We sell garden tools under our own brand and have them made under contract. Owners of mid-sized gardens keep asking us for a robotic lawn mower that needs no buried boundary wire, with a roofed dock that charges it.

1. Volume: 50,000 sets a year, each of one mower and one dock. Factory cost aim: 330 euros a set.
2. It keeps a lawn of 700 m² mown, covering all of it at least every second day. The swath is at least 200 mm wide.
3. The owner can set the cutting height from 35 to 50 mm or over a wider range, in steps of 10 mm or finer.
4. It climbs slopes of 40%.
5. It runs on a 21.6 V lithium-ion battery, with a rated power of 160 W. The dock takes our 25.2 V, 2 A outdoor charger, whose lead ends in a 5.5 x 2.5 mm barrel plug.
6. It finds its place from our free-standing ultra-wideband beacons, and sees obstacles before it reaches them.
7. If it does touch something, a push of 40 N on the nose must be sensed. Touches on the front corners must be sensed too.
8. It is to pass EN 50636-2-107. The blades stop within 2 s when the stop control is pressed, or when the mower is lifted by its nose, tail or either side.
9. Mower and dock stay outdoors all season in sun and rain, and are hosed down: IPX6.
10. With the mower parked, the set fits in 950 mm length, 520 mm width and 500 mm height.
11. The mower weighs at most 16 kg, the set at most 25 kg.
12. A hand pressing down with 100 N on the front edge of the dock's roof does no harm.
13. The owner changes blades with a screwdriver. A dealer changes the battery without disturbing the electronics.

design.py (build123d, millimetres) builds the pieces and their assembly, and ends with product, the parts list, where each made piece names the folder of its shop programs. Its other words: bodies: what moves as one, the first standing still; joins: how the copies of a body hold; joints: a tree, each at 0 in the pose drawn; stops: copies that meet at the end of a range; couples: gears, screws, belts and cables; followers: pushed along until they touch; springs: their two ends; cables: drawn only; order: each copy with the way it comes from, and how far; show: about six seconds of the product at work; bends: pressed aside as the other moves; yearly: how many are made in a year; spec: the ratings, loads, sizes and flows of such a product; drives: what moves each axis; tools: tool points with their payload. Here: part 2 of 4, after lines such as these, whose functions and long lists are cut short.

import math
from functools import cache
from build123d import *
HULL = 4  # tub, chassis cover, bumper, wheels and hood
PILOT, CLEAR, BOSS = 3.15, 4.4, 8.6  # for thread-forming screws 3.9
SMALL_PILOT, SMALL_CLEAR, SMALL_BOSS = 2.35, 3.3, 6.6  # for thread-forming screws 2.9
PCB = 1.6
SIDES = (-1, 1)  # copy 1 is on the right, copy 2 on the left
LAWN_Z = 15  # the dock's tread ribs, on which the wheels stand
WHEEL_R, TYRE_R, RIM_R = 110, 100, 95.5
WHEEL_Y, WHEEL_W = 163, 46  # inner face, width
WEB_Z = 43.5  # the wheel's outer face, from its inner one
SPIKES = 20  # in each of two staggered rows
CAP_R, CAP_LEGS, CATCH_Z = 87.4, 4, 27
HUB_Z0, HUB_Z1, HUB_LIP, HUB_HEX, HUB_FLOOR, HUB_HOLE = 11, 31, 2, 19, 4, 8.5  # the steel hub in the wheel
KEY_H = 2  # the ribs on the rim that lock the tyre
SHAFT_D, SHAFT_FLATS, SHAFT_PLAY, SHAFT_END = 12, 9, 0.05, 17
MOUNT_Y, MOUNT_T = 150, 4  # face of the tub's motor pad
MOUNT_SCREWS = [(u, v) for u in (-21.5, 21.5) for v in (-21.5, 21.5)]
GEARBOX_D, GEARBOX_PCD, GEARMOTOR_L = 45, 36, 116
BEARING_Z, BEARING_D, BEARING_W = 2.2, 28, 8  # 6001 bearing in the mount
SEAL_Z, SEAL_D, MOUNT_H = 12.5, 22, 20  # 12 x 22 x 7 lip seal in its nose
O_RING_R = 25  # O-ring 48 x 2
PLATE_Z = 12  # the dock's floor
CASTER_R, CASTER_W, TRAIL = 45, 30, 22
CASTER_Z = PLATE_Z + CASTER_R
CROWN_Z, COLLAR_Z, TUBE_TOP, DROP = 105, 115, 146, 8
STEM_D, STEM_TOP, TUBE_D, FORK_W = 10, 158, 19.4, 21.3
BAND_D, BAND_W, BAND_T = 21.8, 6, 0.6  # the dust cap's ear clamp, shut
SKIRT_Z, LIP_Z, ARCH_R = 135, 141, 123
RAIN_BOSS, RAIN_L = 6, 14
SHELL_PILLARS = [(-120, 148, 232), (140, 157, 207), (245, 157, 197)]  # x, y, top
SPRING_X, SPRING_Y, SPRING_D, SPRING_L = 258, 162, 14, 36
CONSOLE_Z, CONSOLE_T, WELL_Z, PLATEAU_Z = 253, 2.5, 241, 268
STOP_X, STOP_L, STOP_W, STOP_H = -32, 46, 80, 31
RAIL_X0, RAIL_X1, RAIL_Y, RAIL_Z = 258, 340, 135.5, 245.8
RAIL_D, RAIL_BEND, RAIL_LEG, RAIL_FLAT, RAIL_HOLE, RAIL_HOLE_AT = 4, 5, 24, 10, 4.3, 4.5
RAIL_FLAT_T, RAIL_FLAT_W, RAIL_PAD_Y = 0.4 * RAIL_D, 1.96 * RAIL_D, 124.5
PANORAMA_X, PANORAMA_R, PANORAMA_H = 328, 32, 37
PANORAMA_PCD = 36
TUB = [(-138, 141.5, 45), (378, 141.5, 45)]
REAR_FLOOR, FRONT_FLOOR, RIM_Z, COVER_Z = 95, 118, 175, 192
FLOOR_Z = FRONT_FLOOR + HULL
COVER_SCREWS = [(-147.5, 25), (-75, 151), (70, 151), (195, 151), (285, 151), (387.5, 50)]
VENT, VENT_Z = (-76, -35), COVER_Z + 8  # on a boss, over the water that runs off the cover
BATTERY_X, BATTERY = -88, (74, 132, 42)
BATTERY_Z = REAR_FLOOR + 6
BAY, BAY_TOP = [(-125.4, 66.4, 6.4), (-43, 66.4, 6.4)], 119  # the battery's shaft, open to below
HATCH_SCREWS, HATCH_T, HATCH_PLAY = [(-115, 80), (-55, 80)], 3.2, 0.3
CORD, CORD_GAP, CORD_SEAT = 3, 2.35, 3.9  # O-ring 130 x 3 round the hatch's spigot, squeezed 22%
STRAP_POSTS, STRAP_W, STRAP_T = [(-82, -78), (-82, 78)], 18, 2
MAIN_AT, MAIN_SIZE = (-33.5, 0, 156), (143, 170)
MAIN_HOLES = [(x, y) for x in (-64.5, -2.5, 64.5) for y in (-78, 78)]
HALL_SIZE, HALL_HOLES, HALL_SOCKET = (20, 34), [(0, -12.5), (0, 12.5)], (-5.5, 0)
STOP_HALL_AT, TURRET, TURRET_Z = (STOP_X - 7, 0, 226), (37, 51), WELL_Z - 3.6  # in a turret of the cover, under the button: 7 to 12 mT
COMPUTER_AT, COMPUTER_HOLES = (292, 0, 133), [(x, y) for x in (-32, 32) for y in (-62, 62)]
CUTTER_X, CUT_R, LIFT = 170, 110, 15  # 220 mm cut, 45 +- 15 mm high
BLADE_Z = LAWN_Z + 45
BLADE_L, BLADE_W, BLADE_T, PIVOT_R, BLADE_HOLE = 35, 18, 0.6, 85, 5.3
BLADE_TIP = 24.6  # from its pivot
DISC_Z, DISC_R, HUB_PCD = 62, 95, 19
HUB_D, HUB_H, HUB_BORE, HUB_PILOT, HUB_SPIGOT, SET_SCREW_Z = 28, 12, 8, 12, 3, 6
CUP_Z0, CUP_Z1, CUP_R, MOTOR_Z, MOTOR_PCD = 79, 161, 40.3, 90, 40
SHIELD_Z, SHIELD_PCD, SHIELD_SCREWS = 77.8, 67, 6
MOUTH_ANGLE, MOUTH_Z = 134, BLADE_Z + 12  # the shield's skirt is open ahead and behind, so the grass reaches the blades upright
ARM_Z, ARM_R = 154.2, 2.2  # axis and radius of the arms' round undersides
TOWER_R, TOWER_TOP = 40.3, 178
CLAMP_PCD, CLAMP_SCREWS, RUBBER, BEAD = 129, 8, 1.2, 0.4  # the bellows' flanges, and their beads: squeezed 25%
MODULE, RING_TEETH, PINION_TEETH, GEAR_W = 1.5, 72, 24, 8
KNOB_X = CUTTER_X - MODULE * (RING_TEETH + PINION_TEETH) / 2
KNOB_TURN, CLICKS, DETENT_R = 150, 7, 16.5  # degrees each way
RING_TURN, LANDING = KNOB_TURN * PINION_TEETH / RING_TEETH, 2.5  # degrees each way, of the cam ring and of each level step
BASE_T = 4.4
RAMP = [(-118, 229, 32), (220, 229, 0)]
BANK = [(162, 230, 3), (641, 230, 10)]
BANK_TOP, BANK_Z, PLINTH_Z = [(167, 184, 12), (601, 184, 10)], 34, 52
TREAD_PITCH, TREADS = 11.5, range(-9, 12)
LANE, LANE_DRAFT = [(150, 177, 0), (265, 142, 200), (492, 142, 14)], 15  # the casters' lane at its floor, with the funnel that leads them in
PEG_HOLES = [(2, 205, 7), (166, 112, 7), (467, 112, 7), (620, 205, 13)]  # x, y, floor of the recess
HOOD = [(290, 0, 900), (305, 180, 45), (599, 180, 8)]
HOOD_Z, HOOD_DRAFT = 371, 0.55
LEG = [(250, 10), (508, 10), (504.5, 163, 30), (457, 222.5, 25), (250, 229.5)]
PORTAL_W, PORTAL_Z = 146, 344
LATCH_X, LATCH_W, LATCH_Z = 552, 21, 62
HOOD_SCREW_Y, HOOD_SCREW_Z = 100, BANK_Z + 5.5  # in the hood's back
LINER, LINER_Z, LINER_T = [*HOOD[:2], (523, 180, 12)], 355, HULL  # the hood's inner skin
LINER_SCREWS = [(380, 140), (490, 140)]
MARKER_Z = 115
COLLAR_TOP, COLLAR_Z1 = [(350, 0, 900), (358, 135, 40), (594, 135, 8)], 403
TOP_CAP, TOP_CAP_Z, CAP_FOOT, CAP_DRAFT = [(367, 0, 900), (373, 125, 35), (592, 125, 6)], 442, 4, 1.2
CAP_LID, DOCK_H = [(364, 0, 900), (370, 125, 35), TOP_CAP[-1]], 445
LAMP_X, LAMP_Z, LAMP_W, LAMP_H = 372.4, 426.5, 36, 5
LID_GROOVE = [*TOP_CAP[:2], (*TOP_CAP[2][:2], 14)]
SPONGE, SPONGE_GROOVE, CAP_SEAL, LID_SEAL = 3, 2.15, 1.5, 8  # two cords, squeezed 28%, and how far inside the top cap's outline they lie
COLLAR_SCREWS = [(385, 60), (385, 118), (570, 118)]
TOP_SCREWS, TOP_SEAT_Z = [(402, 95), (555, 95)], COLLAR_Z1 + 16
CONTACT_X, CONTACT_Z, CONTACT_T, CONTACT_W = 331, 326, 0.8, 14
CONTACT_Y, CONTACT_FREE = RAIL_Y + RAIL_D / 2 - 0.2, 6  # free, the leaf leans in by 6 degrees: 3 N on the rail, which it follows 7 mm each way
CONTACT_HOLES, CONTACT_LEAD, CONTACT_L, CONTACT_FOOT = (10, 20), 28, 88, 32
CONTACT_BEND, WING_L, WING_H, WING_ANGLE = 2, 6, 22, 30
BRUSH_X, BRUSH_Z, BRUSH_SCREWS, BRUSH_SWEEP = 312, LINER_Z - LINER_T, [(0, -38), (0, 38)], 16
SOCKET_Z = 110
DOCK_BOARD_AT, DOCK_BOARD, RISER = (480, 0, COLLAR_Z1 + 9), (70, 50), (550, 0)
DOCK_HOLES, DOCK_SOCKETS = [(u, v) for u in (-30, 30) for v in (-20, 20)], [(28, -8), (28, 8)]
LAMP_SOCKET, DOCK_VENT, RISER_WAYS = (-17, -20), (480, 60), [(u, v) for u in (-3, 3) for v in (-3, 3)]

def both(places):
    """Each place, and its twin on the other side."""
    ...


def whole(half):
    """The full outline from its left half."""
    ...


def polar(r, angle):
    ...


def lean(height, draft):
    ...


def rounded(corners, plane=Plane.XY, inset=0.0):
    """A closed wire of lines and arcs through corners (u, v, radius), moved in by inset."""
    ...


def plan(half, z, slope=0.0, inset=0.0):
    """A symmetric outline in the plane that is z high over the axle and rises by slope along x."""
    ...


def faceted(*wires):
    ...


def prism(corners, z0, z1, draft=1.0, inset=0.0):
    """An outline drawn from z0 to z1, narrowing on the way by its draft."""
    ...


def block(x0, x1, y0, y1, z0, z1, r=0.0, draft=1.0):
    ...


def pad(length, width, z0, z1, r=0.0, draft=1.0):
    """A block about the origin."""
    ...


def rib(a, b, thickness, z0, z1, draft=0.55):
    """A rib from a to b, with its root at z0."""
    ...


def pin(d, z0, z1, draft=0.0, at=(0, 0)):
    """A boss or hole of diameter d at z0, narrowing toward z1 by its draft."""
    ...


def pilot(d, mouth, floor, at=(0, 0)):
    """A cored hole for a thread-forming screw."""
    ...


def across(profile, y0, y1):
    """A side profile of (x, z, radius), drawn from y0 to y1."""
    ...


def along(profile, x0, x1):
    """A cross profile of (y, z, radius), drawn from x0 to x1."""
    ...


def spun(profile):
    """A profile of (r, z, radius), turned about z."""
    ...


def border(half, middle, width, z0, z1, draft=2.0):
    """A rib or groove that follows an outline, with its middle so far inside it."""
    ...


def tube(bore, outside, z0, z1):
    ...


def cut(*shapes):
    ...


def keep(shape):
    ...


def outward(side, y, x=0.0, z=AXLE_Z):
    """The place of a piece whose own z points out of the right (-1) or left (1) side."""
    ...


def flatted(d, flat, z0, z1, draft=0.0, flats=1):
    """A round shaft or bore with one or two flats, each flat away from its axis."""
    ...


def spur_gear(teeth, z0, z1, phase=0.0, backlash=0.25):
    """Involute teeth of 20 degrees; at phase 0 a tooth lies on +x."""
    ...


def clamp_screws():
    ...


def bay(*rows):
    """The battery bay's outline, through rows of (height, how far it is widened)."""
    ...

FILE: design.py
def make_cover():
    flange, under = RIM_Z + HULL, COVER_Z - HULL
    posts = [(STOP_HALL_AT[0] + x, y) for x, y in HALL_HOLES]
    with BuildPart() as room:
        add(prism(whole(TUB), RIM_Z - 5, under, 6, HULL + 3))
        add(pin(99, under - 1, COVER_Z + 14.5, 8, (CUTTER_X, 0)))
        cut(*(rib((x, -145), (x, 145), 2.5, under + 1, under - 8) for x in (-100, -45, 5, 55, 250, 330)))
        cut(*(rib((-145, y), (385, y), 2.5, under + 1, under - 7) for y in (-105, -70, 70, 105)))
        add(pin(17, under - 1, VENT_Z - HULL, 2, VENT))
        with Locations(STOP_HALL_AT[:2]):
            add(pad(TURRET[0] - 6, TURRET[1] - 6, under - 9, TURRET_Z - 3, 3))
        cut(*(pin(SMALL_BOSS + 0.3, TURRET_Z - 2, STOP_HALL_AT[2] + PCB, 1, at) for at in posts))
        with Locations((CUTTER_X, 0)):  # the cup's upper stops
            with PolarLocations(0, 3, 30):
                cut(rib((34, 0), (39.6, 0), 2.8, COVER_Z + 16, CUP_Z1 + LIFT + 0.5), rib((36, 0), (52, 0), 2.6, COVER_Z + 16, TOWER_TOP + 3))
    with BuildPart() as fin:
        add(rib((-99, 144.3), (110, 144.3), 3.4, flange - 1, 250, 0.5))
        keep(outward(1, 0) * pin(2 * ARCH_R - 4, 130, 160))
    with BuildPart() as cover:
        add(prism(whole(TUB), RIM_Z, flange, 1, -6.5))
        add(prism(whole(TUB), flange - 1, COVER_Z, 6, 3.8))
        add(prism(whole(TUB), RIM_Z, RIM_Z - 4, 4, HULL + 0.3))  # locates in the tub
        add([pin(10.4, RIM_Z, flange, 1, at) for at in both(COVER_SCREWS)])
        add(pin(105, COVER_Z - 1, COVER_Z + 18, 8, (CUTTER_X, 0)))
        add([pin(28, COVER_Z - 1, COVER_Z + 7.5, 1, (KNOB_X, 0)), pin(24, COVER_Z - 1, VENT_Z, 2, VENT)])
        with Locations(STOP_HALL_AT[:2]):  # the stop button's sensor reads through this turret's roof
            add(pad(*TURRET, COVER_Z - 1, TURRET_Z, 6))
        add([fin.part, fin.part.mirror(Plane.XZ)])  # walls of the wheel wells
        for x, y, z in both(SHELL_PILLARS):
            foot, wall = ((x + (0 if x > 0 else reach / 2), y - math.copysign(reach, y)) for reach in (15, 22))
            add([pin(15.4, RIM_Z, z, 0.7, (x, y)), rib((x, y), foot, 13, RIM_Z, flange, 1), rib((x, y), wall, 2.8, flange - 1, COVER_Z - 1)])
        cut(room.part)
        cut(*(pin(9.8, RIM_Z, z - 3, 0.7, (x, y)) for x, y, z in both(SHELL_PILLARS)))
        cut(*(pin(CLEAR, z - 4, z + 1, at=(x, y)) for x, y, z in both(SHELL_PILLARS)))
        cut(*(pin(CLEAR, RIM_Z, flange + 1, at=at) for at in both(COVER_SCREWS)))
        cut(pin(22, COVER_Z, COVER_Z + 8, at=(KNOB_X, 0)), pin(12.3, under, COVER_Z + 1, at=(KNOB_X, 0)))  # lip seal 12 x 22 x 7
        cut(pin(8, VENT_Z - HULL - 1, VENT_Z + 1, at=VENT), *(pilot(SMALL_PILOT, STOP_HALL_AT[2] + PCB, TURRET_Z - 1.4, at=at) for at in posts))
    return cover.part


def make_hatch():
    """It carries the battery on its ribs, and its spigot carries the O-ring."""
    under, front = REAR_FLOOR - HATCH_T, BATTERY_X + BATTERY[0] / 2 + 1.7
    with BuildPart() as room:
        add(bay((REAR_FLOOR, -HATCH_PLAY - 2.6), (BATTERY_Z + 1, -HATCH_PLAY - 2.4)))
        cut(*(rib((x, -70), (x, 70), 2.2, under, BATTERY_Z) for x in (-107, -88, -69)), *(rib((-130, y), (-40, y), 2.2, under, BATTERY_Z) for y in (-22, 22)))
    with BuildPart() as hatch:
        add(bay((REAR_FLOOR, 6), (under, 5.95)))
        for x, y in both(HATCH_SCREWS):
            add(block(x - 6.5, x + 6.5, math.copysign(60, y), y + math.copysign(6.5, y), REAR_FLOOR, under, 6))
        add(bay((REAR_FLOOR - 1, -HATCH_PLAY + 0.03), (BATTERY_Z, -HATCH_PLAY - 0.04)))
        cut(room.part)
        add(rib((front, -50), (front, 50), 2.4, REAR_FLOOR - 1, BATTERY_Z + 7))  # keeps the battery back
        cut(*(pin(CLEAR, under, REAR_FLOOR, at=at) for at in both(HATCH_SCREWS)))
    return hatch.part


def make_battery_strap():
    span = STRAP_POSTS[1][1]
    with BuildPart() as strap:
        with BuildSketch():
            RectangleRounded(2 * span + 16, STRAP_W, 3)
            with Locations((-span, 0), (span, 0)):
                Circle(SMALL_CLEAR / 2, mode=Mode.SUBTRACT)
        extrude(amount=STRAP_T)
    return strap.part


def make_board(size, holes):
    with BuildPart() as board:
        with BuildSketch():
            RectangleRounded(*size, 2)
            with Locations(*holes):
                Circle(1.6, mode=Mode.SUBTRACT)
        extrude(amount=PCB)
    return board.part


def make_main_board():
    return make_board(MAIN_SIZE, MAIN_HOLES)


def make_hall_board():
    return make_board(HALL_SIZE, HALL_HOLES)


def make_dock_board():
    return make_board(DOCK_BOARD, DOCK_HOLES)


# ---------------------------------------------------------------- wheels and casters


def mount_casting(stock=0.4):
    """z runs outward from the tub's pad. The flange's face has this stock, and both seats are cast small."""
    r, shoulder, seal = BEARING_D / 2, BEARING_Z + BEARING_W, SEAL_D / 2
    with BuildPart() as mount:
        add(pad(56, 56, -stock, MOUNT_T, 7, 2.5))
        add(spun([(0, 1), (17.7, 1), (17.2, SEAL_Z), (14.3, SEAL_Z), (13.9, MOUNT_H), (0, MOUNT_H)]))
        with PolarLocations(GEARBOX_PCD / 2, 4):
            add(pin(9.8, 1, SEAL_Z, 2))
            cut(pin(5.2, -stock, SEAL_Z, 2))
        cut(spun([(0, -stock), (r - 0.25, -stock), (r - 0.8, shoulder - stock), (10, shoulder - stock), (9.5, SEAL_Z - 1), (9.6, SEAL_Z + stock), (seal - 0.7, SEAL_Z + stock), (seal - 0.25, MOUNT_H), (0, MOUNT_H)]))
        cut(spun([(O_RING_R - 1.5, -stock), (O_RING_R + 1.5, -stock), (O_RING_R + 1.3, 1.5), (O_RING_R - 1.3, 1.5)]))  # squeezes the O-ring 25%
        with Locations(*MOUNT_SCREWS):
            cut(pin(CLEAR + 0.4, -stock, MOUNT_T, 3))
    return mount.part


def make_motor_mount():
    """Die cast, so that it clamps the gearbox and leads its heat outside."""
    r, seal = BEARING_D / 2, SEAL_D / 2
    with BuildPart() as mount:
        add(mount_casting())
        cut(pad(60, 60, -1, 0, draft=0))
        cut(spun([(0, 0), (r + 0.3, 0), (r, 0.6), (r, BEARING_Z + BEARING_W), (0, BEARING_Z + BEARING_W)]))  # K7, for the 6001 bearing
        cut(spun([(0, SEAL_Z), (seal, SEAL_Z), (seal, MOUNT_H - 0.5), (seal + 0.3, MOUNT_H), (0, MOUNT_H)]))  # H8, for the lip seal
    return mount.part


def rim_body():
    """The wheel's outside, over which the tyre is moulded. A ring holds the tyre on, and a rib under each spike drives it."""
    middle, top = WHEEL_W / 2, RIM_R + KEY_H
    with BuildPart() as body:
        add(spun([(0, 0), (RIM_R - 0.25, 0), (RIM_R, middle - 1.5), (top, middle - 1.2), (top, middle + 1.2), (RIM_R, middle + 1.5), (RIM_R - 0.25, WEB_Z), (0, WEB_Z)]))
        for start, end in ((0, WEB_Z - 3), (180 / SPIKES, 3)):
            with PolarLocations(0, SPIKES, start):
                add(rib((RIM_R - 2, 0), (top - 0.2, 0), 2.6, middle, end))
    return body.part


def hub_body():
    with BuildPart() as body:
        with BuildSketch(Plane.XY.offset(HUB_Z0)) as section:
            RegularPolygon(HUB_HEX / 2, 6, major_radius=False)
            fillet(section.vertices(), 1.5)
        extrude(amount=HUB_Z1 - HUB_Z0)
    return body.part


def hub_socket():
    return flatted(SHAFT_D, SHAFT_FLATS / 2, HUB_Z0, HUB_Z1 - HUB_FLOOR, flats=2)


def make_wheel_hub():
    """Its socket takes the shaft's flats, and the nut clamps its floor on the shaft's step, steel on steel."""
    with BuildPart() as hub:
        add(hub_body())
        cut(hub_socket(), pin(HUB_HOLE, HUB_Z0, HUB_Z1))
    return hub.part


def make_wheel():
    """z runs outward from the inner face."""
    web, inner, outer = WEB_Z - HULL, HUB_Z0 - HUB_LIP, HUB_Z1 + HUB_LIP
    with BuildPart() as room:
        add(spun([(0, 0), (RIM_R - 3.3, 0), (RIM_R - 3.8, web), (17.2, web), (17, outer - HULL), (13.8, outer - HULL), (13.6, inner), (0, inner)]))
        with PolarLocations(0, 12):
            cut(rib((12, 0), (RIM_R, 0), 2.7, web + 1, HUB_Z0), rib((30, 0), (RIM_R, 0), 2.7, web + 1, 4))
        cut(spun([(54.7, web + 1), (57.3, web + 1), (56.9, 6), (55.1, 6)]))
        with PolarLocations(0, CAP_LEGS, 45):  # catches for the cap's legs
            cut(*(rib((CAP_R + 0.15, y), (RIM_R, y), 2.2, web + 1, CATCH_Z, 0.5) for y in (-3.5, 3.5)))
    with BuildPart() as wheel:
        add(rim_body())
        cut(room.part)
        cut(pin(28, WEB_Z, outer, 1), pin(17.6, outer, HUB_Z1, 5))  # room for the nut and its washer
        cut(hub_body(), pin(16, inner, HUB_Z0, 30))
        with PolarLocations(0, CAP_LEGS, 45):
            cut(block(CAP_R - 4.2, CAP_R + 0.1, -6.6, 6.6, web, WEB_Z, draft=0))
    return wheel.part


def make_tyre():
    middle = WHEEL_W / 2
    spike = [(TYRE_R - 1.5, -5.2), (WHEEL_R, -1.9, 0.8), (WHEEL_R, 1.9, 0.8), (TYRE_R - 1.5, 5.2)]
    with BuildPart() as tyre:
        add(spun([(CAP_R + 1.2, 0), (TYRE_R - 0.3, 0), (TYRE_R, middle), (TYRE_R - 0.3, WHEEL_W - 0.8), (TYRE_R - 1.1, WHEEL_W), (CAP_R + 1.6, WHEEL_W), (CAP_R + 1.2, WEB_Z)]))
        with PolarLocations(0, SPIKES):
            add(prism(spike, middle, WHEEL_W - 2, 0.6))
        with PolarLocations(0, SPIKES, 180 / SPIKES):
            add(prism(spike, middle, 1.5, 0.6))
        cut(rim_body())
    return tyre.part


def make_hub_cap():
    """z runs outward from the wheel's face. The barbs have a slanted back, so a blade under the rim prises it off."""
    catch = CATCH_Z - WEB_Z + 0.05
    leg = [(CAP_R - 2.45, 1), (CAP_R - 0.15, 1), (CAP_R - 0.15, 0), (CAP_R + 0.05, catch), (CAP_R + 0.85, catch - 0.7), (CAP_R - 0.6, catch - 4.5), (CAP_R - 1.8, catch - 4.5)]
    with BuildPart() as cap:
        add(spun([(0, 9), (40, 9, 900), (CAP_R - 5, 7.6, 3), (CAP_R, 3.4, 2), (CAP_R, 0), (CAP_R - 2.4, 0), (CAP_R - 2.5, 2.2), (CAP_R - 6, 5.1), (40, 6.4, 900), (0, 6.4)]))
        with BuildPart(mode=Mode.PRIVATE) as one:  # snap legs
            add(across(leg, -6, 6))
            keep(pad(200, 11, 2, catch - 6, draft=0.6))
        with PolarLocations(0, CAP_LEGS, 45):
            add(one.part)
            cut(across([(CAP_R - 0.15, 0), (CAP_R - 0.25, 6), (CAP_R + 3, 6), (CAP_R + 3, 0)], -6, 6))
        add(block(-0.5, 77.5, -5.2, 5.2, 7.3, 4.4, 5))
        cut(block(1, 76, -3.4, 3.4, 10, 6.6, 3.3, 6))  # the stripe's groove
    return cap.part


def fork_holes():
    return [outward(side, 0, -TRAIL, CASTER_Z) * pin(6.1, 15, 60) for side in SIDES]


def make_caster_fork():
    """About the swivel's axis."""
    top, inner = CROWN_Z + 4, CASTER_W / 2 + 1.5
    with BuildPart() as fork:
        add(across([(-TRAIL - 16.5, top), (14, top), (13.5, CROWN_Z - 4), (-TRAIL + 7.6, CASTER_Z - 14, 13.9), (-TRAIL - 13.8, CASTER_Z - 14, 12)], -25, 25))
        keep(pad(120, 2 * FORK_W, top, 30, draft=0.55))
        cut(along([(-inner - 0.7, 30), (inner + 0.7, 30), (inner, CROWN_Z, 2), (-inner, CROWN_Z, 2)], -60, 60))
        add([pin(STEM_D + 8, top - 1, COLLAR_Z, 1), *(rib((0, 0), end, 2.8, top - 1, COLLAR_Z - 1) for end in ((-34, 16), (-34, -16), (0, 19), (0, -19)))])
        cut(pin(STEM_D, CROWN_Z, COLLAR_Z), *fork_holes())
    return fork.part


def make_caster_wheel():
    """z runs outward from its middle plane."""
    half = CASTER_W / 2
    with BuildPart() as room:
        add(spun([(6.2, -half - 2), (CASTER_R - 4.6, -half - 2), (CASTER_R - 5, half - 5), (CASTER_R - 7, half - 3), (6.6, half - 3)]))
        with PolarLocations(0, 6, 30):
            cut(rib((5, 0), (CASTER_R, 0), 2, half - 2, 3 - half))
    with BuildPart() as wheel:
        add(spun([(0, -half - 1.5), (6.6, -half - 1.5), (6.6, -half), (CASTER_R - 2.2, -half), (CASTER_R, 0), (CASTER_R, 2), (CASTER_R - 0.8, half, 5), (17, half), (16.5, half + 1.5), (0, half + 1.5)]))
        cut(room.part)
        cut(pin(6.4, half + 1.5, 0, 0.5), pin(6.4, -half - 1.5, 0, 0.5))
        with PolarLocations(20.5, 4, 15):
            cut(pad(4.6, 4.6, half - 3, half + 1, draft=0))  # drain windows
    return wheel.part


def stem_profile():
    """(r, z) of the caster's stem as it leaves the header; its foot is knurled."""
    r = STEM_D / 2
    return [(0, CROWN_Z), (r - 0.4, CROWN_Z), (r + 0.04, CROWN_Z + 0.8), (r + 0.04, COLLAR_Z), (7.5, COLLAR_Z), (7.5, COLLAR_Z + 2), (r - 0.05, COLLAR_Z + 2), (r - 0.05, STEM_TOP - 0.6), (r - 0.5, STEM_TOP), (0, STEM_TOP)]


STEM_GROOVE, STEM_CLIP, AXLE_CLIP = TUBE_TOP + 1 + DROP, 1, 0.7  # E-clips DIN 6799 8 and 5


def make_caster_stem():
    with BuildPart() as stem:
        add(spun(stem_profile()))
        cut(tube(8, STEM_D + 1, STEM_GROOVE, STEM_GROOVE + STEM_CLIP + 0.05))
    return stem.part


AXLE_HEAD = FORK_W - 0.4  # the fork's half width at the axle
AXLE_GROOVE = -AXLE_HEAD - 0.15 - AXLE_CLIP


def axle_profile():
    return [(0, -AXLE_HEAD - 3), (2.6, -AXLE_HEAD - 3), (3, -AXLE_HEAD - 2.6), (3, AXLE_HEAD), (6, AXLE_HEAD), (6, AXLE_HEAD + 1.4), (5.2, AXLE_HEAD + 2.2), (0, AXLE_HEAD + 2.2)]


def make_caster_axle():
    with BuildPart() as axle:
        add(spun(axle_profile()))
        cut(tube(5, 7, AXLE_GROOVE, AXLE_GROOVE + AXLE_CLIP + 0.05))  # for an E-clip DIN 6799 5
    return axle.part


def make_dust_cap():
    """Grips the tub's caster tube; z is 0 at the tube's top."""
    with BuildPart() as cap:
        add(spun([(0, 23.5), (11, 23.5, 1.5), (11.4, -8), (9.8, -8), (9.2, -7), (9.15, 0), (9.15, 21.5), (0, 21.5)]))
    return cap.part


def electrode_profile(shank=4.0):
    """A domed stud, knurled in the shell, with an M4 end of this diameter for its terminal."""
    return [(0, -RAIN_L), (shank / 2 - 0.4, -RAIN_L), (shank / 2, 0.5 - RAIN_L), (shank / 2, 1 - RAIN_BOSS), (2.04, 1.6 - RAIN_BOSS), (2.04, 0), (4, 0), (4, 0.8), (3.2, 1.9), (1.8, 2.6), (0, 2.8)]


def make_rain_electrode():
    with BuildPart() as stud:
        add(spun(electrode_profile()))
    return stud.part


def make_charging_rail():
    """A staple of rod; its back lies on the x axis and its legs point to -z. Their ends are coined flat and pierced."""
    half, flat = (RAIL_X1 - RAIL_X0) / 2, RAIL_FLAT - RAIL_LEG
    shoulder = flat + 1.2 * RAIL_D
    with BuildPart() as rail:
        with BuildLine(Plane.XZ):
            FilletPolyline((-half, shoulder), (-half, 0), (half, 0), (half, shoulder), radius=RAIL_BEND)
        with BuildSketch(Plane.XY.offset(shoulder)):
            with Locations((-half, 0)):
                Circle(RAIL_D / 2)
        sweep()
        for x in (-half, half):
            with BuildSketch(Plane((x, 0, flat))) as end:
                RectangleRounded(RAIL_FLAT_W, RAIL_FLAT_T, 0.3)
            with BuildSketch(Plane((x, 0, shoulder))):
                Circle(RAIL_D / 2)
            loft()
            extrude(end.sketch, amount=-RAIL_FLAT)
            cut(outward(1, 0, x, RAIL_HOLE_AT - RAIL_LEG) * pin(RAIL_HOLE, -RAIL_D, RAIL_D))
    return rail.part


# ---------------------------------------------------------------- cutter


def make_cam_ring():
    """Three stepped ramps on a spur gear; z is 0 on the tub's floor. At each click the cup stands on a level step, so its weight can't turn the ring."""
    bore, middle = TOWER_R + 3.9, ARM_Z - ARM_R - FLOOR_Z
    top = middle + LIFT + 1.3
    clicks = [2 * k / (CLICKS - 1) - 1 for k in range(CLICKS)]
    steps = [(RING_TURN * k + end, middle + LIFT * k) for k in clicks for end in (-LANDING, LANDING)]
    steps[0], steps[-1] = (-RING_TURN - 6, middle - LIFT), (RING_TURN + 6, middle + LIFT)

    def gap(angle, z):
        return Rot(0, 0, angle) * rounded([(42, z), (51, z), (51, z + 40), (42, z + 40)], Plane.XZ)

    with BuildPart() as ring:
        add(spur_gear(RING_TEETH, 0, GEAR_W))
        add(pin(2 * bore + 7.4, GEAR_W - 1, top, 0.5))
        cut(pin(2 * bore + 0.85, top + 1, -1, 0.5))
        add(rib((-bore - 2.5, 0), (-bore - 6.5, 0), 2, GEAR_W - 1, GEAR_W + 4))  # timing mark: the pinion's mark points at it
        cut(spun([(bore + 3, 0), (bore + 5.9, 0), (bore + 5.7, GEAR_W - 2.5), (bore + 3.2, GEAR_W - 2.5)]))
        with PolarLocations(0, 3):
            cut(faceted(*(gap(*step) for step in steps)))
            cut(Rot(0, 0, -RING_TURN - 8) * block(41, 52, -2.6, 2.6, top + 1, middle - LIFT, draft=0.6))  # the step down to the next ramp
    return ring.part


def make_pinion():
    """With the knob's shaft; z is 0 on the tub's floor."""
    shoulder, top = COVER_Z - HULL - 0.6 - FLOOR_Z, WELL_Z + 6 - FLOOR_Z
    with BuildPart() as pinion:
        add(spur_gear(PINION_TEETH, 0, GEAR_W + 0.3, 180 / PINION_TEETH))
        add(spun([(0, GEAR_W + 0.3), (20.5, GEAR_W + 0.3), (20.5, GEAR_W + 2.6), (8, GEAR_W + 2.6), (7.3, shoulder), (6.06, shoulder), (5.93, shoulder + 11), (5.75, shoulder + 12), (5.2, top - 2.5), (4.3, top), (0, top)]))
        add(rib((7, 0), (20, 0), 2, GEAR_W + 2, GEAR_W + 4))  # timing mark, on the side of the flat
        cut(spun([(7.5, 0), (13.8, 0), (13.6, GEAR_W + 0.3), (7.7, GEAR_W + 0.3)]))
        cut(across([(3, top + 1), (3.9, top - 2.5), (4.15, top - 27), (9, top - 27), (9, top + 1)], -8, 8))  # the knob's flat
        cut(pin(10, 0, shoulder - 3, 0.7), pin(5.6, top, shoulder, 0.7, (-0.4, 0)))
    return pinion.part


def make_motor_cup():
    arm = [(-ARM_R - 0.12, CUP_Z1), (ARM_R + 0.12, CUP_Z1), (ARM_R, ARM_Z - ARM_R, ARM_R - 0.05), (-ARM_R, ARM_Z - ARM_R, ARM_R - 0.05)]
    with BuildPart() as room:
        add(pin(2 * CUP_R - 6, CUP_Z1, CUP_Z0 + 3.5, 0.5))
        cut(pin(28.4, CUP_Z0 + 1, MOTOR_Z, 1))
        with PolarLocations(MOTOR_PCD / 2, 4, 45):
            cut(pin(BOSS + 0.4, CUP_Z0 + 1, MOTOR_Z, 1), rib((-7, 0), (20, 0), 2.2, CUP_Z0 + 1, MOTOR_Z - 1))
        with PolarLocations(SHIELD_PCD / 2, SHIELD_SCREWS):
            cut(pin(BOSS + 0.2, CUP_Z0 + 1, CUP_Z0 + 15, 1))
    with BuildPart() as cup:
        with PolarLocations(0, 3):
            add(along(arm, CUP_R - 2, 52))
        keep(pin(99, CUP_Z1, ARM_Z - 5, 2))
        add(pin(2 * CUP_R, CUP_Z1, CUP_Z0, 0.5))
        cut(room.part)
        cut(pin(22, MOTOR_Z, MOTOR_Z - 8.6), pin(14, CUP_Z0, MOTOR_Z))  # motor's pilot and lip seal 8 x 22 x 7
        with PolarLocations(MOTOR_PCD / 2, 4, 45):
            cut(pin(4.45, CUP_Z0, MOTOR_Z, 0.55))
        with PolarLocations(SHIELD_PCD / 2, SHIELD_SCREWS):
            cut(pilot(PILOT, CUP_Z0, CUP_Z0 + 13))
    return cup.part


def bellows_folds(offset):
    """(r, z) along the folds, offset outward from the middle of their wall."""
    z0, z1 = CUP_Z0, FRONT_FLOOR - RUBBER
    return [((43.5, 54)[k % 2] + offset, z0 + (z1 - z0) * k / 6) for k in range(7)]


def bead(r, z):
    """A sealing bead on a flange, from outside inward."""
    return [(r + 0.7, z), (r + 0.25, z + BEAD), (r - 0.25, z + BEAD), (r - 0.7, z)]


def make_bellows():
    """EPDM of 50 Shore A. At the lowest cut it pulls back with 2.3 N, against the carriage's weight of 12 N."""
    with BuildPart() as bellows:
        add(spun([(27, SHIELD_Z), (44.4, SHIELD_Z), *bellows_folds(0.9), (70, FRONT_FLOOR - RUBBER), (70, FRONT_FLOOR), *bead(59.5, FRONT_FLOOR), (42.6, FRONT_FLOOR),
                  *reversed(bellows_folds(-0.9)), *bead(38.2, CUP_Z0), (27, CUP_Z0)]))
        with PolarLocations(SHIELD_PCD / 2, SHIELD_SCREWS):
            cut(pin(7.1, SHIELD_Z, CUP_Z0))
        cut(*(pin(6.1, FRONT_FLOOR - RUBBER, FRONT_FLOOR, at=at) for at in clamp_screws()))
    return bellows.part


def make_clamp_ring():
    """z is 0 on the bellows' flange, through which its collars reach the tub."""
    with BuildPart() as ring:
        add(spun([(57, 0), (71.5, 0), (71.4, -5), (69.4, -5), (69.3, -2.3), (59.2, -2.3), (59.1, -5), (57.1, -5)]))
        add([pin(5.9, -1, RUBBER, 1, at) for at in clamp_screws()])
        cut(*(pin(SMALL_CLEAR, -3, RUBBER, at=at) for at in clamp_screws()))
    return ring.part


def shield_mouths():
    return [Rot(0, 0, turn) * prism([(10, 0), polar(200, -MOUTH_ANGLE / 2), (200, 0), polar(200, MOUTH_ANGLE / 2)], BLADE_Z - 10, MOUTH_Z, 3) for turn in (0, 180)]


def make_shield():
    rim = BLADE_Z - 4
    with BuildPart() as shield:
        add(spun([(26, SHIELD_Z), (CUT_R + 3, SHIELD_Z, 8), (CUT_R + 9.5, rim), (CUT_R + 6.3, rim), (CUT_R + 0.8, SHIELD_Z - 3, 5), (26, SHIELD_Z - 3)]))
        cut(*shield_mouths())
        with PolarLocations(0, 12, 15):
            add(rib((58, 0), (CUT_R - 6, 0), 2, SHIELD_Z - 1, SHIELD_Z + 4))
        with PolarLocations(SHIELD_PCD / 2, SHIELD_SCREWS):  # collars reach through the bellows' flange to the cup
            add(pin(6.9, SHIELD_Z - 1, CUP_Z0, 1))
            cut(pin(CLEAR, SHIELD_Z - 3, CUP_Z0))
    return shield.part


def make_hub():
    """z is 0 on the disc."""
    with BuildPart() as hub:
        with BuildSketch(Plane.XZ):
            Polygon((HUB_BORE / 2, -HUB_SPIGOT), (HUB_PILOT / 2 - 0.5, -HUB_SPIGOT), (HUB_PILOT / 2, 0.5 - HUB_SPIGOT), (HUB_PILOT / 2, 0), (HUB_D / 2 - 0.5, 0), (HUB_D / 2, 0.5),
                    (HUB_D / 2, HUB_H), (HUB_BORE / 2 + 0.5, HUB_H), (HUB_BORE / 2, HUB_H - 0.5), align=None)
        revolve(axis=Axis.Z)
        with PolarLocations(HUB_PCD / 2, 3, 60):
            cut(pin(4, 0, HUB_H))  # M4
        cut(Location((0, 0, SET_SCREW_Z), (0, 90, 0)) * pin(4, 0, HUB_D))  # M4
    return hub.part


def make_disc():
    """z is 0 on its underside."""
    with BuildPart() as disc:
        add(spun([(HUB_PILOT / 2 + 0.1, 0), (DISC_R, 0), (DISC_R - 0.2, 7), (DISC_R - 2.7, 7), (DISC_R - 2.9, 3), (HUB_PILOT / 2 + 0.1, 3)]))
        with PolarLocations(0, 6):
            add(rib((17, 0), (DISC_R - 1.5, 0), 2.2, 2, 6))
        with PolarLocations(PIVOT_R, 3):
            add([pin(11.5, 2, 7.5, 1), pin(11, 1, -1, 3)])
            cut(pin(5, -1, 7.5))  # for a brass insert M4
        with PolarLocations(HUB_PCD / 2, 3, 60):
            cut(pin(4.3, 0, 3))
    return disc.part


BLADE_BEVEL = 17  # degrees, on both long edges


def make_blade():
    """About its pivot; z is 0 on its underside."""
    run = (BLADE_T - 0.1) / math.tan(math.radians(BLADE_BEVEL))
    with BuildPart() as blade:
        with BuildSketch():
            with Locations((BLADE_TIP - BLADE_L / 2, 0)):
                RectangleRounded(BLADE_L, BLADE_W, 0.6)
            Circle(BLADE_HOLE / 2, mode=Mode.SUBTRACT)
        extrude(amount=BLADE_T)
        cut(*(along([(s * BLADE_W / 2, 0.1), (s * BLADE_W / 2, BLADE_T), (s * (BLADE_W / 2 - run), BLADE_T)], -BLADE_L, BLADE_L) for s in (-1, 1)))
    return blade.part


# ---------------------------------------------------------------- dock


@cache
def base_body(depth=0.0):
    t = BASE_T * depth
    top = [(BANK_TOP[0][0] + 0.5 * t, *BANK_TOP[0][1:]), BANK_TOP[1]]
    with BuildPart() as body:
        add(faceted(plan(BANK, -depth, 0, t), plan(BANK, 14.5 - 0.7 * t, 0, 0.5 + t), plan(top, BANK_Z - t, 0, 0.3 * t)))
        add(faceted(plan([(445, 176, 3), (531, 176, 3)], 29 - t, 0, t), plan([(505, 175, 3), (530, 175, 3)], PLINTH_Z - t, 0, 0.9 * t)))  # plinth and gussets
        add(faceted(plan(RAMP, -depth, 0, t), plan(RAMP, 7.5 - 0.8 * t, 0, 0.3 + t), plan(RAMP, PLATE_Z - t, 0, 10 + 0.3 * t)))
        cut(prism(whole(LANE), PLATE_Z - t, 60, -LANE_DRAFT, -0.77 * t))
    return body.part


HOOD_INSIDE = HOOD[-1][0] - HULL  # the back wall's inner face, at its foot


def hood_screws():
    """The places of the two screws in the hood's back, z pointing out."""
    return [Location((HOOD_INSIDE - lean(HOOD_SCREW_Z - BANK_Z, HOOD_DRAFT), side * HOOD_SCREW_Y, HOOD_SCREW_Z), (0, 90, 0)) for side in SIDES]


def make_dock_base():
    with BuildPart() as room:
        add(base_body(1))
        cut(*(rib((x, -240), (x, 240), 3.3, 52, 0, 0.5) for x in (-75, -35, 40, 85, 130, 205, 260, 315, 360, 405, 445, 515, 574)))
        cut(*(rib((-130, y), (650, y), 3.3, 52, 0, 0.5) for _, y in both([(0, 18), (0, 54), (0, 90), (0, 165), (0, 186)])))
        cut(*(pin(32.5, 40, z - BASE_T, 1, (x, y)) for x, y, z in both(PEG_HOLES)))
    with BuildPart() as base:
        add(base_body())
        for side in SIDES:
            tread = [(160, 9), (160, PLATE_Z + 0.5), (165, LAWN_Z), (217, LAWN_Z), (225, 10), (225, 7)]
            with BuildPart(mode=Mode.PRIVATE) as one:
                add(along([(side * y, z) for y, z in tread], -3, 3))
                keep(block(-2.6, 2.6, side * 159, side * 226, 6, 16, draft=6))
            with Locations(*((k * TREAD_PITCH, 0) for k in TREADS)):
                add(one.part)
        add(rib((593.2, -140), (593.2, 140), 3, BANK_Z - 1, BANK_Z + 10))  # locates the hood's back
        with Locations(*both([(HOOD_INSIDE, HOOD_SCREW_Y)])):  # two screws here carry a hand that leans on the hood
            add(block(-13.5, 0, -BOSS / 2, BOSS / 2, BANK_Z - 1, HOOD_SCREW_Z + BOSS / 2, draft=HOOD_DRAFT))
        cut(*(at * pilot(PILOT, 0.2, -10.5) for at in hood_screws()))
        cut(room.part)
        with Locations(*both([(HOOD_INSIDE, HOOD_SCREW_Y)])):
            cut(block(-12, -2, -2.6, 2.6, BANK_Z - BASE_T - 1, BANK_Z + 1.5))
        cut(*(pin(25.5, 40, z, 1, (x, y)) for x, y, z in both(PEG_HOLES)))
        cut(*(pin(12, z - BASE_T - 1, z + 1, at=(x, y)) for x, y, z in both(PEG_HOLES)))  # for ground screws
        with Locations(*both([(LATCH_X, 177.6)])):
            cut(pad(LATCH_W + 1, 5.2, BANK_Z - BASE_T - 1, BANK_Z + 1, draft=0))
    return base.part


@cache
def hood_body(depth=0.0):
    t = HULL * depth
    return prism(whole(HOOD), BANK_Z - depth, HOOD_Z - t, HOOD_DRAFT, t)


def hood_openings():
    """Under the hood in front of its legs, the portal for the mower's top, and the slits beside the latches."""
    portal = along([(-PORTAL_W - 1.5, 200), (PORTAL_W + 1.5, 200), (PORTAL_W, PORTAL_Z, 42), (-PORTAL_W, PORTAL_Z, 42)], 270, 328)
    slits = [block(x - 1.3, x + 1.3, s * 172, s * 184, BANK_Z - 1, LATCH_Z, draft=0.6) for s in (-1, 1) for x in (LATCH_X - LATCH_W / 2 - 1.3, LATCH_X + LATCH_W / 2 + 1.3)]
    return [across(LEG, -200, 200), portal, *slits]

HOOD_BACK = HOOD[-1][0] - lean(SOCKET_Z - BANK_Z, HOOD_DRAFT)  # outer face at the power socket
BARB_Z = BANK_Z - BASE_T - 0.1
LEAD_HOLES = both([(CONTACT_X, CONTACT_Y - CONTACT_LEAD)])


def back_holes():
    """For the power socket and the two screws into the base."""
    return [Location((0, 0, SOCKET_Z), (0, 90, 0)) * pin(12.2, HOOD_BACK - 5, HOOD_BACK + 40), *(at * pin(CLEAR, -1, 40) for at in hood_screws())]


def make_hood():
    under, side_y = HOOD_Z - HULL, HOOD[-1][1]
    latch = [(side_y - 3.8, BANK_Z + 1), (side_y - 0.1, BANK_Z + 1), (side_y, BARB_Z), (side_y + 0.9, BARB_Z), (side_y - 1, BARB_Z - 5), (side_y - 3, BARB_Z - 5)]
    with BuildPart() as room:
        add(hood_body(1))
        cut(*(rib((x, -185), (x, 185), 2.4, under + 1, under - 10) for x in (355, 420, 470)))
        cut(*(rib((570, y), (605, y), 3.9, under + 1, 240, 0.5) for y in (-70, 70)))
        cut(*(pin(BOSS + 0.5, under + 1, LINER_Z, 1, at) for at in both(LINER_SCREWS)))
    with BuildPart() as hood:
        add(hood_body())
        cut(room.part)
        for opening in hood_openings():
            cut(opening)
        for side in SIDES:
            with BuildPart(mode=Mode.PRIVATE) as hook:
                add(along([(side * y, z) for y, z in latch], LATCH_X - 15, LATCH_X + 15))
                keep(block(LATCH_X - LATCH_W / 2 + 0.1, LATCH_X + LATCH_W / 2 - 0.1, -200, 200, BANK_Z + 1, BARB_Z - 6))
            add(hook.part)
            for z in (40, 46, 52):  # grip on the latch
                face = side_y - lean(z - BANK_Z, HOOD_DRAFT)
                add(along([(side * (face - 1), z - 2), (side * (face + 0.2), z - 0.6), (side * (face + 0.2), z + 0.6), (side * (face - 1), z + 2)], LATCH_X - 6, LATCH_X + 6))
        cut(*(pin(CLEAR, under - 1, HOOD_Z, at=at) for at in both(COLLAR_SCREWS)))
        cut(*(pin(12, under - 1, HOOD_Z, at=at) for at in [RISER, *LEAD_HOLES]))  # for the leads
        cut(*(pilot(PILOT, LINER_Z, under, at=at) for at in both(LINER_SCREWS)))
        cut(*back_holes())
        cut(*(pin(10, under - 1, HOOD_Z, at=at) for at in both(TOP_SCREWS)))  # the driver's way to the cap's screws
    return hood.part


LINER_FOOT = HULL + 0.6 + lean(PLINTH_Z - BANK_Z, HOOD_DRAFT)  # how far it stands inside the hood's outline
MARKER_X = LINER[-1][0] - LINER_FOOT - LINER_T - lean(MARKER_Z - PLINTH_Z, HOOD_DRAFT)


@cache
def liner_body(depth=0.0):
    t = LINER_T * depth
    return prism(whole(LINER), PLINTH_Z - depth, LINER_Z - t, HOOD_DRAFT, LINER_FOOT + t)


def make_hood_liner():
    """The hood's ceiling and inner walls. It carries the contacts, the brush and the docking marker."""
    under = LINER_Z - LINER_T
    feet = both([(CONTACT_X, CONTACT_Y - reach) for reach in CONTACT_HOLES])
    brush = [(BRUSH_X + x, y) for x, y in BRUSH_SCREWS]
    with BuildPart() as liner:
        add(liner_body())
        cut(liner_body(1))
        for opening in hood_openings()[:2]:
            cut(opening)
        for side in SIDES:  # contact pillars
            add(block(CONTACT_X - 10, CONTACT_X + 10, side * (CONTACT_Y - 35), side * (CONTACT_Y + 1), under + 1, CONTACT_Z, 3, 0.6))
            cut(block(CONTACT_X - 7.2, CONTACT_X + 7.2, side * (CONTACT_Y - 32.2), side * (CONTACT_Y - 1.8), LINER_Z + 1, CONTACT_Z + 3, 1.5, 0.6))
        add([pin(SMALL_BOSS, CONTACT_Z + 2, CONTACT_Z + 12, 1, at) for at in feet])
        add([pin(BOSS, under + 1, LINER_Z + 9, 1, at) for at in brush])
        cut(*(pilot(SMALL_PILOT, CONTACT_Z, CONTACT_Z + 10, at=at) for at in feet))
        cut(*(pilot(PILOT, under, LINER_Z + 7.5, at=at) for at in brush))
        cut(*(pin(4.4, CONTACT_Z, CONTACT_Z + 4, at=at) for at in LEAD_HOLES))
        cut(*(pin(CLEAR, under, LINER_Z, at=at) for at in both(LINER_SCREWS)))
        cut(*(pin(10, under, LINER_Z, at=at) for at in both(TOP_SCREWS)))  # the driver's way to the cap's screws
    return liner.part


def make_docking_marker():
    """The plate that the front camera homes on; z points at the mower."""
    with BuildPart() as marker:
        add(pad(110, 100, 0, 2.2, 8, 10))
        with Locations((0, -23.5), (0, 23.5)):
            cut(pin(32, 3, 1.5, 10))
    return marker.part


@cache
def collar_body(depth=0.0):
    t, foot = 3 * depth, lean(HOOD_Z - BANK_Z, HOOD_DRAFT) - 0.4
    return faceted(plan(HOOD, HOOD_Z - depth, 0, foot + t), plan(HOOD, HOOD_Z + 3.2 - 0.6 * t, 0, foot + 0.3 + t), plan(COLLAR_TOP, COLLAR_Z1 - t, 0, 0.7 * t))


def make_collar():
    """Its roof is the floor of the sealed room that the dock board lies in."""
    under = COLLAR_Z1 - 3
    with BuildPart() as room:
        add(collar_body(1))
        add([pin(9.6, under - 1, TOP_SEAT_Z - 3, 1, at) for at in both(TOP_SCREWS)])
        cut(*(pin(BOSS + 0.8, under + 1, HOOD_Z, 0.7, at) for at in both(COLLAR_SCREWS)))
        cut(*(rib((x, -185), (x, 185), 2, under + 1, under - 10) for x in (430, 525)))
        cut(border(TOP_CAP, CAP_SEAL, SPONGE + 4, under + 1, under - 1.2), pin(29.5, under + 1, under - 4, 1, RISER), pin(18, under + 1, COLLAR_Z1 - HULL, 1, DOCK_VENT))
    with BuildPart() as collar:
        add(collar_body())
        add(border(TOP_CAP, 4.4, 2.2, COLLAR_Z1 - 1, COLLAR_Z1 + 3))  # locates the top cap
        cut(border(TOP_CAP, CAP_SEAL, SPONGE + 0.4, COLLAR_Z1 + 0.5, COLLAR_Z1 - SPONGE_GROOVE))
        add([pin(15, COLLAR_Z1 - 1, TOP_SEAT_Z, 1, at) for at in both(TOP_SCREWS)])
        with Locations(*((DOCK_BOARD_AT[0] + u, v) for u, v in DOCK_HOLES)):
            add(pin(SMALL_BOSS + 0.4, COLLAR_Z1 - 1, DOCK_BOARD_AT[2], 1))
            cut(pilot(SMALL_PILOT, DOCK_BOARD_AT[2], COLLAR_Z1 - 0.5))
        cut(room.part)
        cut(pin(24, under - 5, COLLAR_Z1 + 1, at=RISER), pin(8, under - 2, COLLAR_Z1 + 1, at=DOCK_VENT))
        cut(*(pilot(PILOT, HOOD_Z, under - 2, at=at) for at in both(COLLAR_SCREWS)))
        cut(*(pin(CLEAR, TOP_SEAT_Z - 4, TOP_SEAT_Z, at=at) for at in both(TOP_SCREWS)))
    return collar.part


def lamp_slot():
    return Location((0, 0, LAMP_Z), (0, 90, 0)) * pad(LAMP_H + 0.3, LAMP_W + 0.3, 300, LAMP_X + 1, 2.4, 0)


def make_top_cap():
    under = TOP_CAP_Z - 4
    with BuildPart() as room:
        add(prism(whole(TOP_CAP), COLLAR_Z1, under, CAP_DRAFT, 3))
        cut(block(TOP_CAP[0][0], LAMP_X + lean(under + 1 - LAMP_Z, CAP_DRAFT), -LAMP_W / 2 - 5, LAMP_W / 2 + 5, under + 1, LAMP_Z - 7, draft=CAP_DRAFT))  # the lamp's seat
    with BuildPart() as cap:
        add(prism(whole(TOP_CAP), COLLAR_Z1, TOP_CAP_Z, CAP_DRAFT))
        add(faceted(plan(COLLAR_TOP, COLLAR_Z1, 0, 0.1), plan(COLLAR_TOP, COLLAR_Z1 + 0.8, 0, 0.3), plan(TOP_CAP, COLLAR_Z1 + CAP_FOOT, 0, 0.3)))  # its flared foot
        cut(room.part, lamp_slot())
        cut(prism(whole(TOP_CAP), under - 1, TOP_CAP_Z + 1, -1, 16))
        cut(border(LID_GROOVE, LID_SEAL, SPONGE + 0.4, TOP_CAP_Z + 0.5, TOP_CAP_Z - SPONGE_GROOVE))
    return cap.part


def make_cap_lid():
    with BuildPart() as lid:
        add(faceted(plan(CAP_LID, TOP_CAP_Z), plan(CAP_LID, DOCK_H - 1, 0, 0.1), plan(CAP_LID, DOCK_H, 0, 1.2)))
        add(prism(whole(TOP_CAP), TOP_CAP_Z + 1, TOP_CAP_Z - 6, 1, 16.2))
        cut(prism(whole(TOP_CAP), TOP_CAP_Z - 7, TOP_CAP_Z, 1, 18))
        with Locations(*both(TOP_SCREWS)):
            add(pin(BOSS, TOP_CAP_Z + 1, TOP_SEAT_Z, 0.6))
            cut(pilot(PILOT, TOP_SEAT_Z, TOP_CAP_Z - 3))
    return lid.part


def make_contact():
    """A hanging leaf with a foot and two lead-in wings. Its face lies on y = 0, the top of its foot on z = 0."""
    t, r, half = CONTACT_T, CONTACT_BEND, CONTACT_W / 2
    reach, turn = half + 1 + (r + t) * math.tan(math.radians(WING_ANGLE / 2)), polar(1, WING_ANGLE)
    run = WING_L + (r + t) * math.tan(math.radians(WING_ANGLE / 2))
    tip = (reach + run * turn[0], run * turn[1])
    wing = [(reach, 0, r + t), tip, (tip[0] - t * turn[1], tip[1] + t * turn[0]), (reach - t * math.tan(math.radians(WING_ANGLE / 2)), t, r)]
    with BuildPart() as contact:
        add(along([(-CONTACT_FOOT, 0), (t, 0, r + t), (t, -CONTACT_L), (0, -CONTACT_L), (0, -t, r), (-CONTACT_FOOT, -t)], -half, half))
        add(prism([*wing, *((-p[0], *p[1:]) for p in reversed(wing))], -CONTACT_L, WING_H - CONTACT_L, 0))
        cut(*(pin(SMALL_CLEAR, -t, 0, at=(0, -y)) for y in CONTACT_HOLES), pin(2, -t, 0, at=(0, -CONTACT_LEAD)))  # two screws and the lead
    return contact.part


# ---------------------------------------------------------------- springs and bought parts

BUMPER_SPRING = {"wire": 1.4, "outer": SPRING_D, "active_coils": 8, "free_length": 40, "fitted_length": SPRING_L}  # the pair gives 17 to 84 N
STOP_SPRING = {"wire": 0.7, "outer": 10.6, "active_coils": 8, "free_length": 41, "fitted_length": STOP_H - 2.5}


def make_spring(size):
    with BuildPart() as spring:
        add(tube(size["outer"] - 2 * size["wire"], size["outer"], 0, size["fitted_length"]))
    return spring.part


def make_ring(bore, outside, height):
    """A washer, insert or bearing ring on z = 0."""
    with BuildPart() as ring:
        add(tube(bore, outside, 0, height))
    return ring.part


def make_outer_ring():
    r = BEARING_D / 2
    with BuildPart() as ring:
        add(spun([(8.65, 0), (r, 0, 0.3), (r, BEARING_W, 0.3), (8.65, BEARING_W)]))
    return ring.part


def make_insert(d):
    """Knurled heat-set insert, 8 long from z = 0 down."""
    with BuildPart() as insert:
        add(tube(d, d + 1, -8, 0))
    return insert.part


# Crimp ring terminal M4: its ring lies on z = 0, and the wire leaves along +x
RING_TERMINAL_HOLE = 4.3  # hole in the ring
RING_TERMINAL_B = 8  # ring's outer diameter
RING_TERMINAL_T = 0.75  # ring thickness
RING_TERMINAL_F = 7  # from the stud's axis to the sleeve
RING_TERMINAL_H = 10  # sleeve length
RING_TERMINAL_BARREL = 3.3  # barrel's outer diameter; its bore is BARREL - 2 T
RING_TERMINAL_BARRELL = 4.8  # barrel length
RING_TERMINAL_SLEEVE = 4.3  # sleeve diameter before crimping
LUG_T, LUG_L, LUG_AXIS = RING_TERMINAL_T, RING_TERMINAL_F + RING_TERMINAL_H, RING_TERMINAL_BARREL / 2


def make_ring_terminal_terminal():
    with BuildPart() as terminal:
        with BuildSketch():
            Circle(RING_TERMINAL_B / 2)
            with Locations((RING_TERMINAL_F / 2 - 0.1, 0)):
                Rectangle(RING_TERMINAL_F - 0.2, 0.85 * RING_TERMINAL_BARREL)  # the neck, which runs into the barrel
            Circle(RING_TERMINAL_HOLE / 2, mode=Mode.SUBTRACT)
        extrude(amount=RING_TERMINAL_T)
        with BuildSketch(Plane.YZ.offset(RING_TERMINAL_F - 0.8)):
            with Locations((0, RING_TERMINAL_BARREL / 2)):
                Circle(RING_TERMINAL_BARREL / 2)
                Circle(RING_TERMINAL_BARREL / 2 - RING_TERMINAL_T, mode=Mode.SUBTRACT)
        extrude(amount=RING_TERMINAL_BARRELL)
    return terminal.part


def make_ring_terminal_sleeve():
    with BuildPart() as sleeve:
        with BuildSketch(Plane.YZ.offset(RING_TERMINAL_F)):
            with Locations((0, RING_TERMINAL_BARREL / 2)):
                Circle(RING_TERMINAL_SLEEVE / 2)
                Circle(RING_TERMINAL_BARREL / 2 + 0.03, mode=Mode.SUBTRACT)
        extrude(amount=RING_TERMINAL_H)
        fillet(sleeve.edges().filter_by(GeomType.CIRCLE).group_by(Axis.X)[-1].sort_by(SortBy.RADIUS)[-1], 0.2)
    return sleeve.part


def make_cord(d, middle):
    """A sealing ring, drawn round along its middle line."""
    with BuildPart() as ring:
        add(Solid.sweep(Face(Wire.make_circle(d / 2, Plane(middle @ 0, z_dir=middle % 0))), middle))
    return ring.part


def make_hatch_ring():
    """On its seat; z is 0 on the hatch's flange."""
    return make_cord(CORD, plan(BAY, CORD_SEAT / 2, 0, HATCH_PLAY - CORD_GAP / 2))


def make_ear_clamp():
    """Drawn shut, on z = 0."""
    r = BAND_D / 2
    with BuildPart() as clamp:
        add([tube(BAND_D, BAND_D + 2 * BAND_T, 0, BAND_W), block(r + 0.1, r + 3.4, -3, 3, 0, BAND_W, 0.8, 0)])
        cut(block(r + BAND_T, r + 3.4 - BAND_T, BAND_T - 3, 3 - BAND_T, 0, BAND_W, 0.3, 0))
    return clamp.part


def make_pill(d, height):
    """A disc magnet on z = 0."""
    with BuildPart() as pill:
        add(pin(d, 0, height))
    return pill.part


def make_pan_screw(d, length, head, height, point):
    with BuildPart() as screw:
        add(spun([(0, -length), (max(d / 2 - point / 2, 0.35), -length), (d / 2, point - length), (d / 2, 0), (head / 2, 0), (head / 2, 0.55 * height), (head / 3, height), (0, height)]))
        cut(pad(0.55 * head, 0.8, height, 0.5 * height, draft=0), pad(0.8, 0.55 * head, height, 0.5 * height, draft=0))
    return screw.part


def make_tapping(d, length):
    return make_pan_screw(d, length, 1.9 * d, 0.83 * d, 0.8 * d)


def make_socket_screw(d, length, head, height, key):
    with BuildPart() as screw:
        add(spun([(0, -length), (0.39 * d, -length), (d / 2, 0.12 * d - length), (d / 2, 0), (0, 0)]))
        if height:
            add(pin(head, 0, height))
        with BuildSketch(Plane.XY.offset(height)):
            RegularPolygon(key / 2, 6, major_radius=False)
        extrude(amount=-0.55 * d, mode=Mode.SUBTRACT)
    return screw.part


def make_blade_screw():
    """z is 0 at the shoulder's face on the disc."""
    with BuildPart() as screw:
        add(spun([(0, -7), (1.6, -7), (2, -6.5), (2, 0), (2.5, 0), (2.5, 1.3), (5.5, 1.3), (5.5, 2.4), (4, 3.5), (0, 3.5)]))
        cut(pad(5, 0.9, 3.5, 2, draft=0), pad(0.9, 5, 3.5, 2, draft=0))
    return screw.part


def make_nut(d, flats, height, collar=0.0):
    with BuildPart() as nut:
        with BuildSketch():
            RegularPolygon(flats / 2, 6, major_radius=False)
        extrude(amount=height)
        if collar:
            add(pin(0.94 * flats, height, height + collar, 20))
        cut(pin(d, 0, height + collar))
    return nut.part


def make_e_clip(groove, outside, thickness):
    with BuildPart() as clip:
        add(tube(groove, outside, 0, thickness))
        cut(prism([(0, -0.42 * groove), (outside, -0.7 * groove), (outside, 0.7 * groove), (0, 0.42 * groove)], 0, thickness, 0))
    return clip.part


def make_push_on_washer():
    with BuildPart() as washer:
        add(spun([(7.78, -1.3), (10.5, 0), (14, 0), (14, -0.4), (10.6, -0.4), (7.78, -1.75)]))
        with PolarLocations(8, 6):
            cut(pad(5, 1.5, -2, 1, draft=0))
    return washer.part


def make_bush():
    """Flanged plain bush 10 x 12 x 10; its flange seats on z = 0."""
    with BuildPart() as bush:
        add(spun([(5.02, -9), (5.7, -9), (6, -8.2), (6, 0), (9, 0), (9, 1), (5.02, 1)]))
    return bush.part


def make_lip_seal(d):
    """Rotary shaft seal d x 22 x 7; its air side lies on z = 0."""
    r = d / 2
    with BuildPart() as seal:
        add(spun([(10.65, 0), (11.15, 0.7), (11.15, 6.3), (10.65, 7), (9.7, 7), (9.6, 2), (r + 2.1, 2), (r + 2.5, 6.2), (r + 1.6, 6.6), (r, 5), (r + 1.4, 2), (r + 1.5, 0)]))
    return seal.part


def make_o_ring():
    with BuildPart() as ring:
        Torus(O_RING_R, 1)
    return ring.part


def make_gearmotor():
    """Its face lies on z = 0."""
    r = GEARBOX_D / 2
    with BuildPart() as case:
        add(spun([(0, -GEARMOTOR_L), (19, -GEARMOTOR_L), (21, 2 - GEARMOTOR_L), (21, -52), (r, -52), (r, 0), (13.95, 0), (13.95, 2), (10.5, 2), (10.5, 0), (6.05, 0), (6.05, -20), (0, -20)]))
        with PolarLocations(GEARBOX_PCD / 2, 4):
            cut(pin(4, 0, -10))
    return case.part


SHAFT_STEP = WHEEL_Y + HUB_Z1 - HUB_FLOOR - MOUNT_Y  # where the M8 end begins, and the hub's floor seats


def make_wheel_shaft():
    """Cones and ramps lead it through the bearing and the seal's lip, and into the hub."""
    r, fit, flat = SHAFT_D / 2, (SHAFT_D - SHAFT_PLAY) / 2, (SHAFT_FLATS - SHAFT_PLAY) / 2
    start, tip = WHEEL_Y + HUB_Z0 - MOUNT_Y - 0.3, SHAFT_STEP + SHAFT_END
    with BuildPart() as shaft:
        add(spun([(0, -19.9), (r, -19.9), (r, MOUNT_H - 1), (fit, MOUNT_H), (fit, SHAFT_STEP - 2), (r - 0.7, SHAFT_STEP), (4, SHAFT_STEP), (4, tip - 0.8), (3.2, tip), (0, tip)]))
        cut(*(across([(side * (r + 0.1), start - 3), (side * flat, start), (side * flat, tip), (side * (r + 0.1), tip)], -r, r) for side in SIDES))
    return shaft.part


CUTTER_MOTOR_H = 60


def make_cutter_motor():
    """Its face lies on z = 0, and the shaft points down."""
    with BuildPart() as case:
        add(spun([(0, CUTTER_MOTOR_H), (26, CUTTER_MOTOR_H), (28.5, CUTTER_MOTOR_H - 2.5), (28.5, 0), (10.95, 0), (10.95, -1.5), (4.05, -1.5), (4.05, 30), (0, 30)]))
        with PolarLocations(MOTOR_PCD / 2, 4, 45):
            cut(pin(4, 0, 10))
    return case.part


def make_cutter_shaft():
    """Its flat stops short of the tip, so the hub can't slide off past its set screw."""
    end = DISC_Z - MOTOR_Z
    with BuildPart() as shaft:
        add(pin(7.98, end, 29.9))
        cut(block(3.5, 5, -4, 4, end + 6, end + 15, draft=0))
    return shaft.part


def make_battery():
    length, width, height = BATTERY
    with BuildPart() as pack:
        add(pad(length, width, 0, height, 6, 0))
        fillet(pack.edges().group_by(Axis.Z)[-1], 3)
        add(block(length / 2 - 1, length / 2 + 6, 20, 44, height - 20, height - 10, draft=0))  # plug; its leads leave upward, in the 8 mm between the pack and the bay's wall
    return pack.part


def make_plate(length, width, height, r=1.0):
    """A foam pad or a pane on z = 0."""
    with BuildPart() as plate:
        add(pad(length, width, 0, height, r, 0))
    return plate.part


def make_computer():
    with BuildPart() as unit:
        add([pad(76, 134, 0, 2.5, 4, 0), pad(76, 108, 2.5, 17, 3, 0)])
        with GridLocations(9, 68, 8, 2):
            add(pad(2, 38, 17, 29, draft=0))  # heat spreader
        add([pad(22, 14, 17, 22, draft=0), block(-33, -23, -11, 11, 17, 22, draft=0)])  # sockets: cameras; supply and antenna
        cut(*(pin(SMALL_CLEAR, 0, 3, at=at) for at in COMPUTER_HOLES))
    return unit.part


def make_keypad():
    with BuildPart() as unit:
        add(pad(92, 104, 0, 12, 5, 0))
        cut(block(-8, 33, -42, 42, 12, 11.4, 2, 0))  # display
        with Locations(*((-27, y) for y in (-36, -12, 12, 36))):
            add(pin(15, 12, 13.5, 10))
    return unit.part


def make_panorama():
    with BuildPart() as unit:
        add(spun([(0, 0), (PANORAMA_R, 0), (PANORAMA_R, 5), (25, 14, 20), (15, 20), (14, 20), (14, PANORAMA_H, 13.5), (0, PANORAMA_H)]))
        cut(*(pin(3, 0, 8, at=polar(PANORAMA_PCD / 2, a)) for a in (60, 180, 300)))
    return unit.part
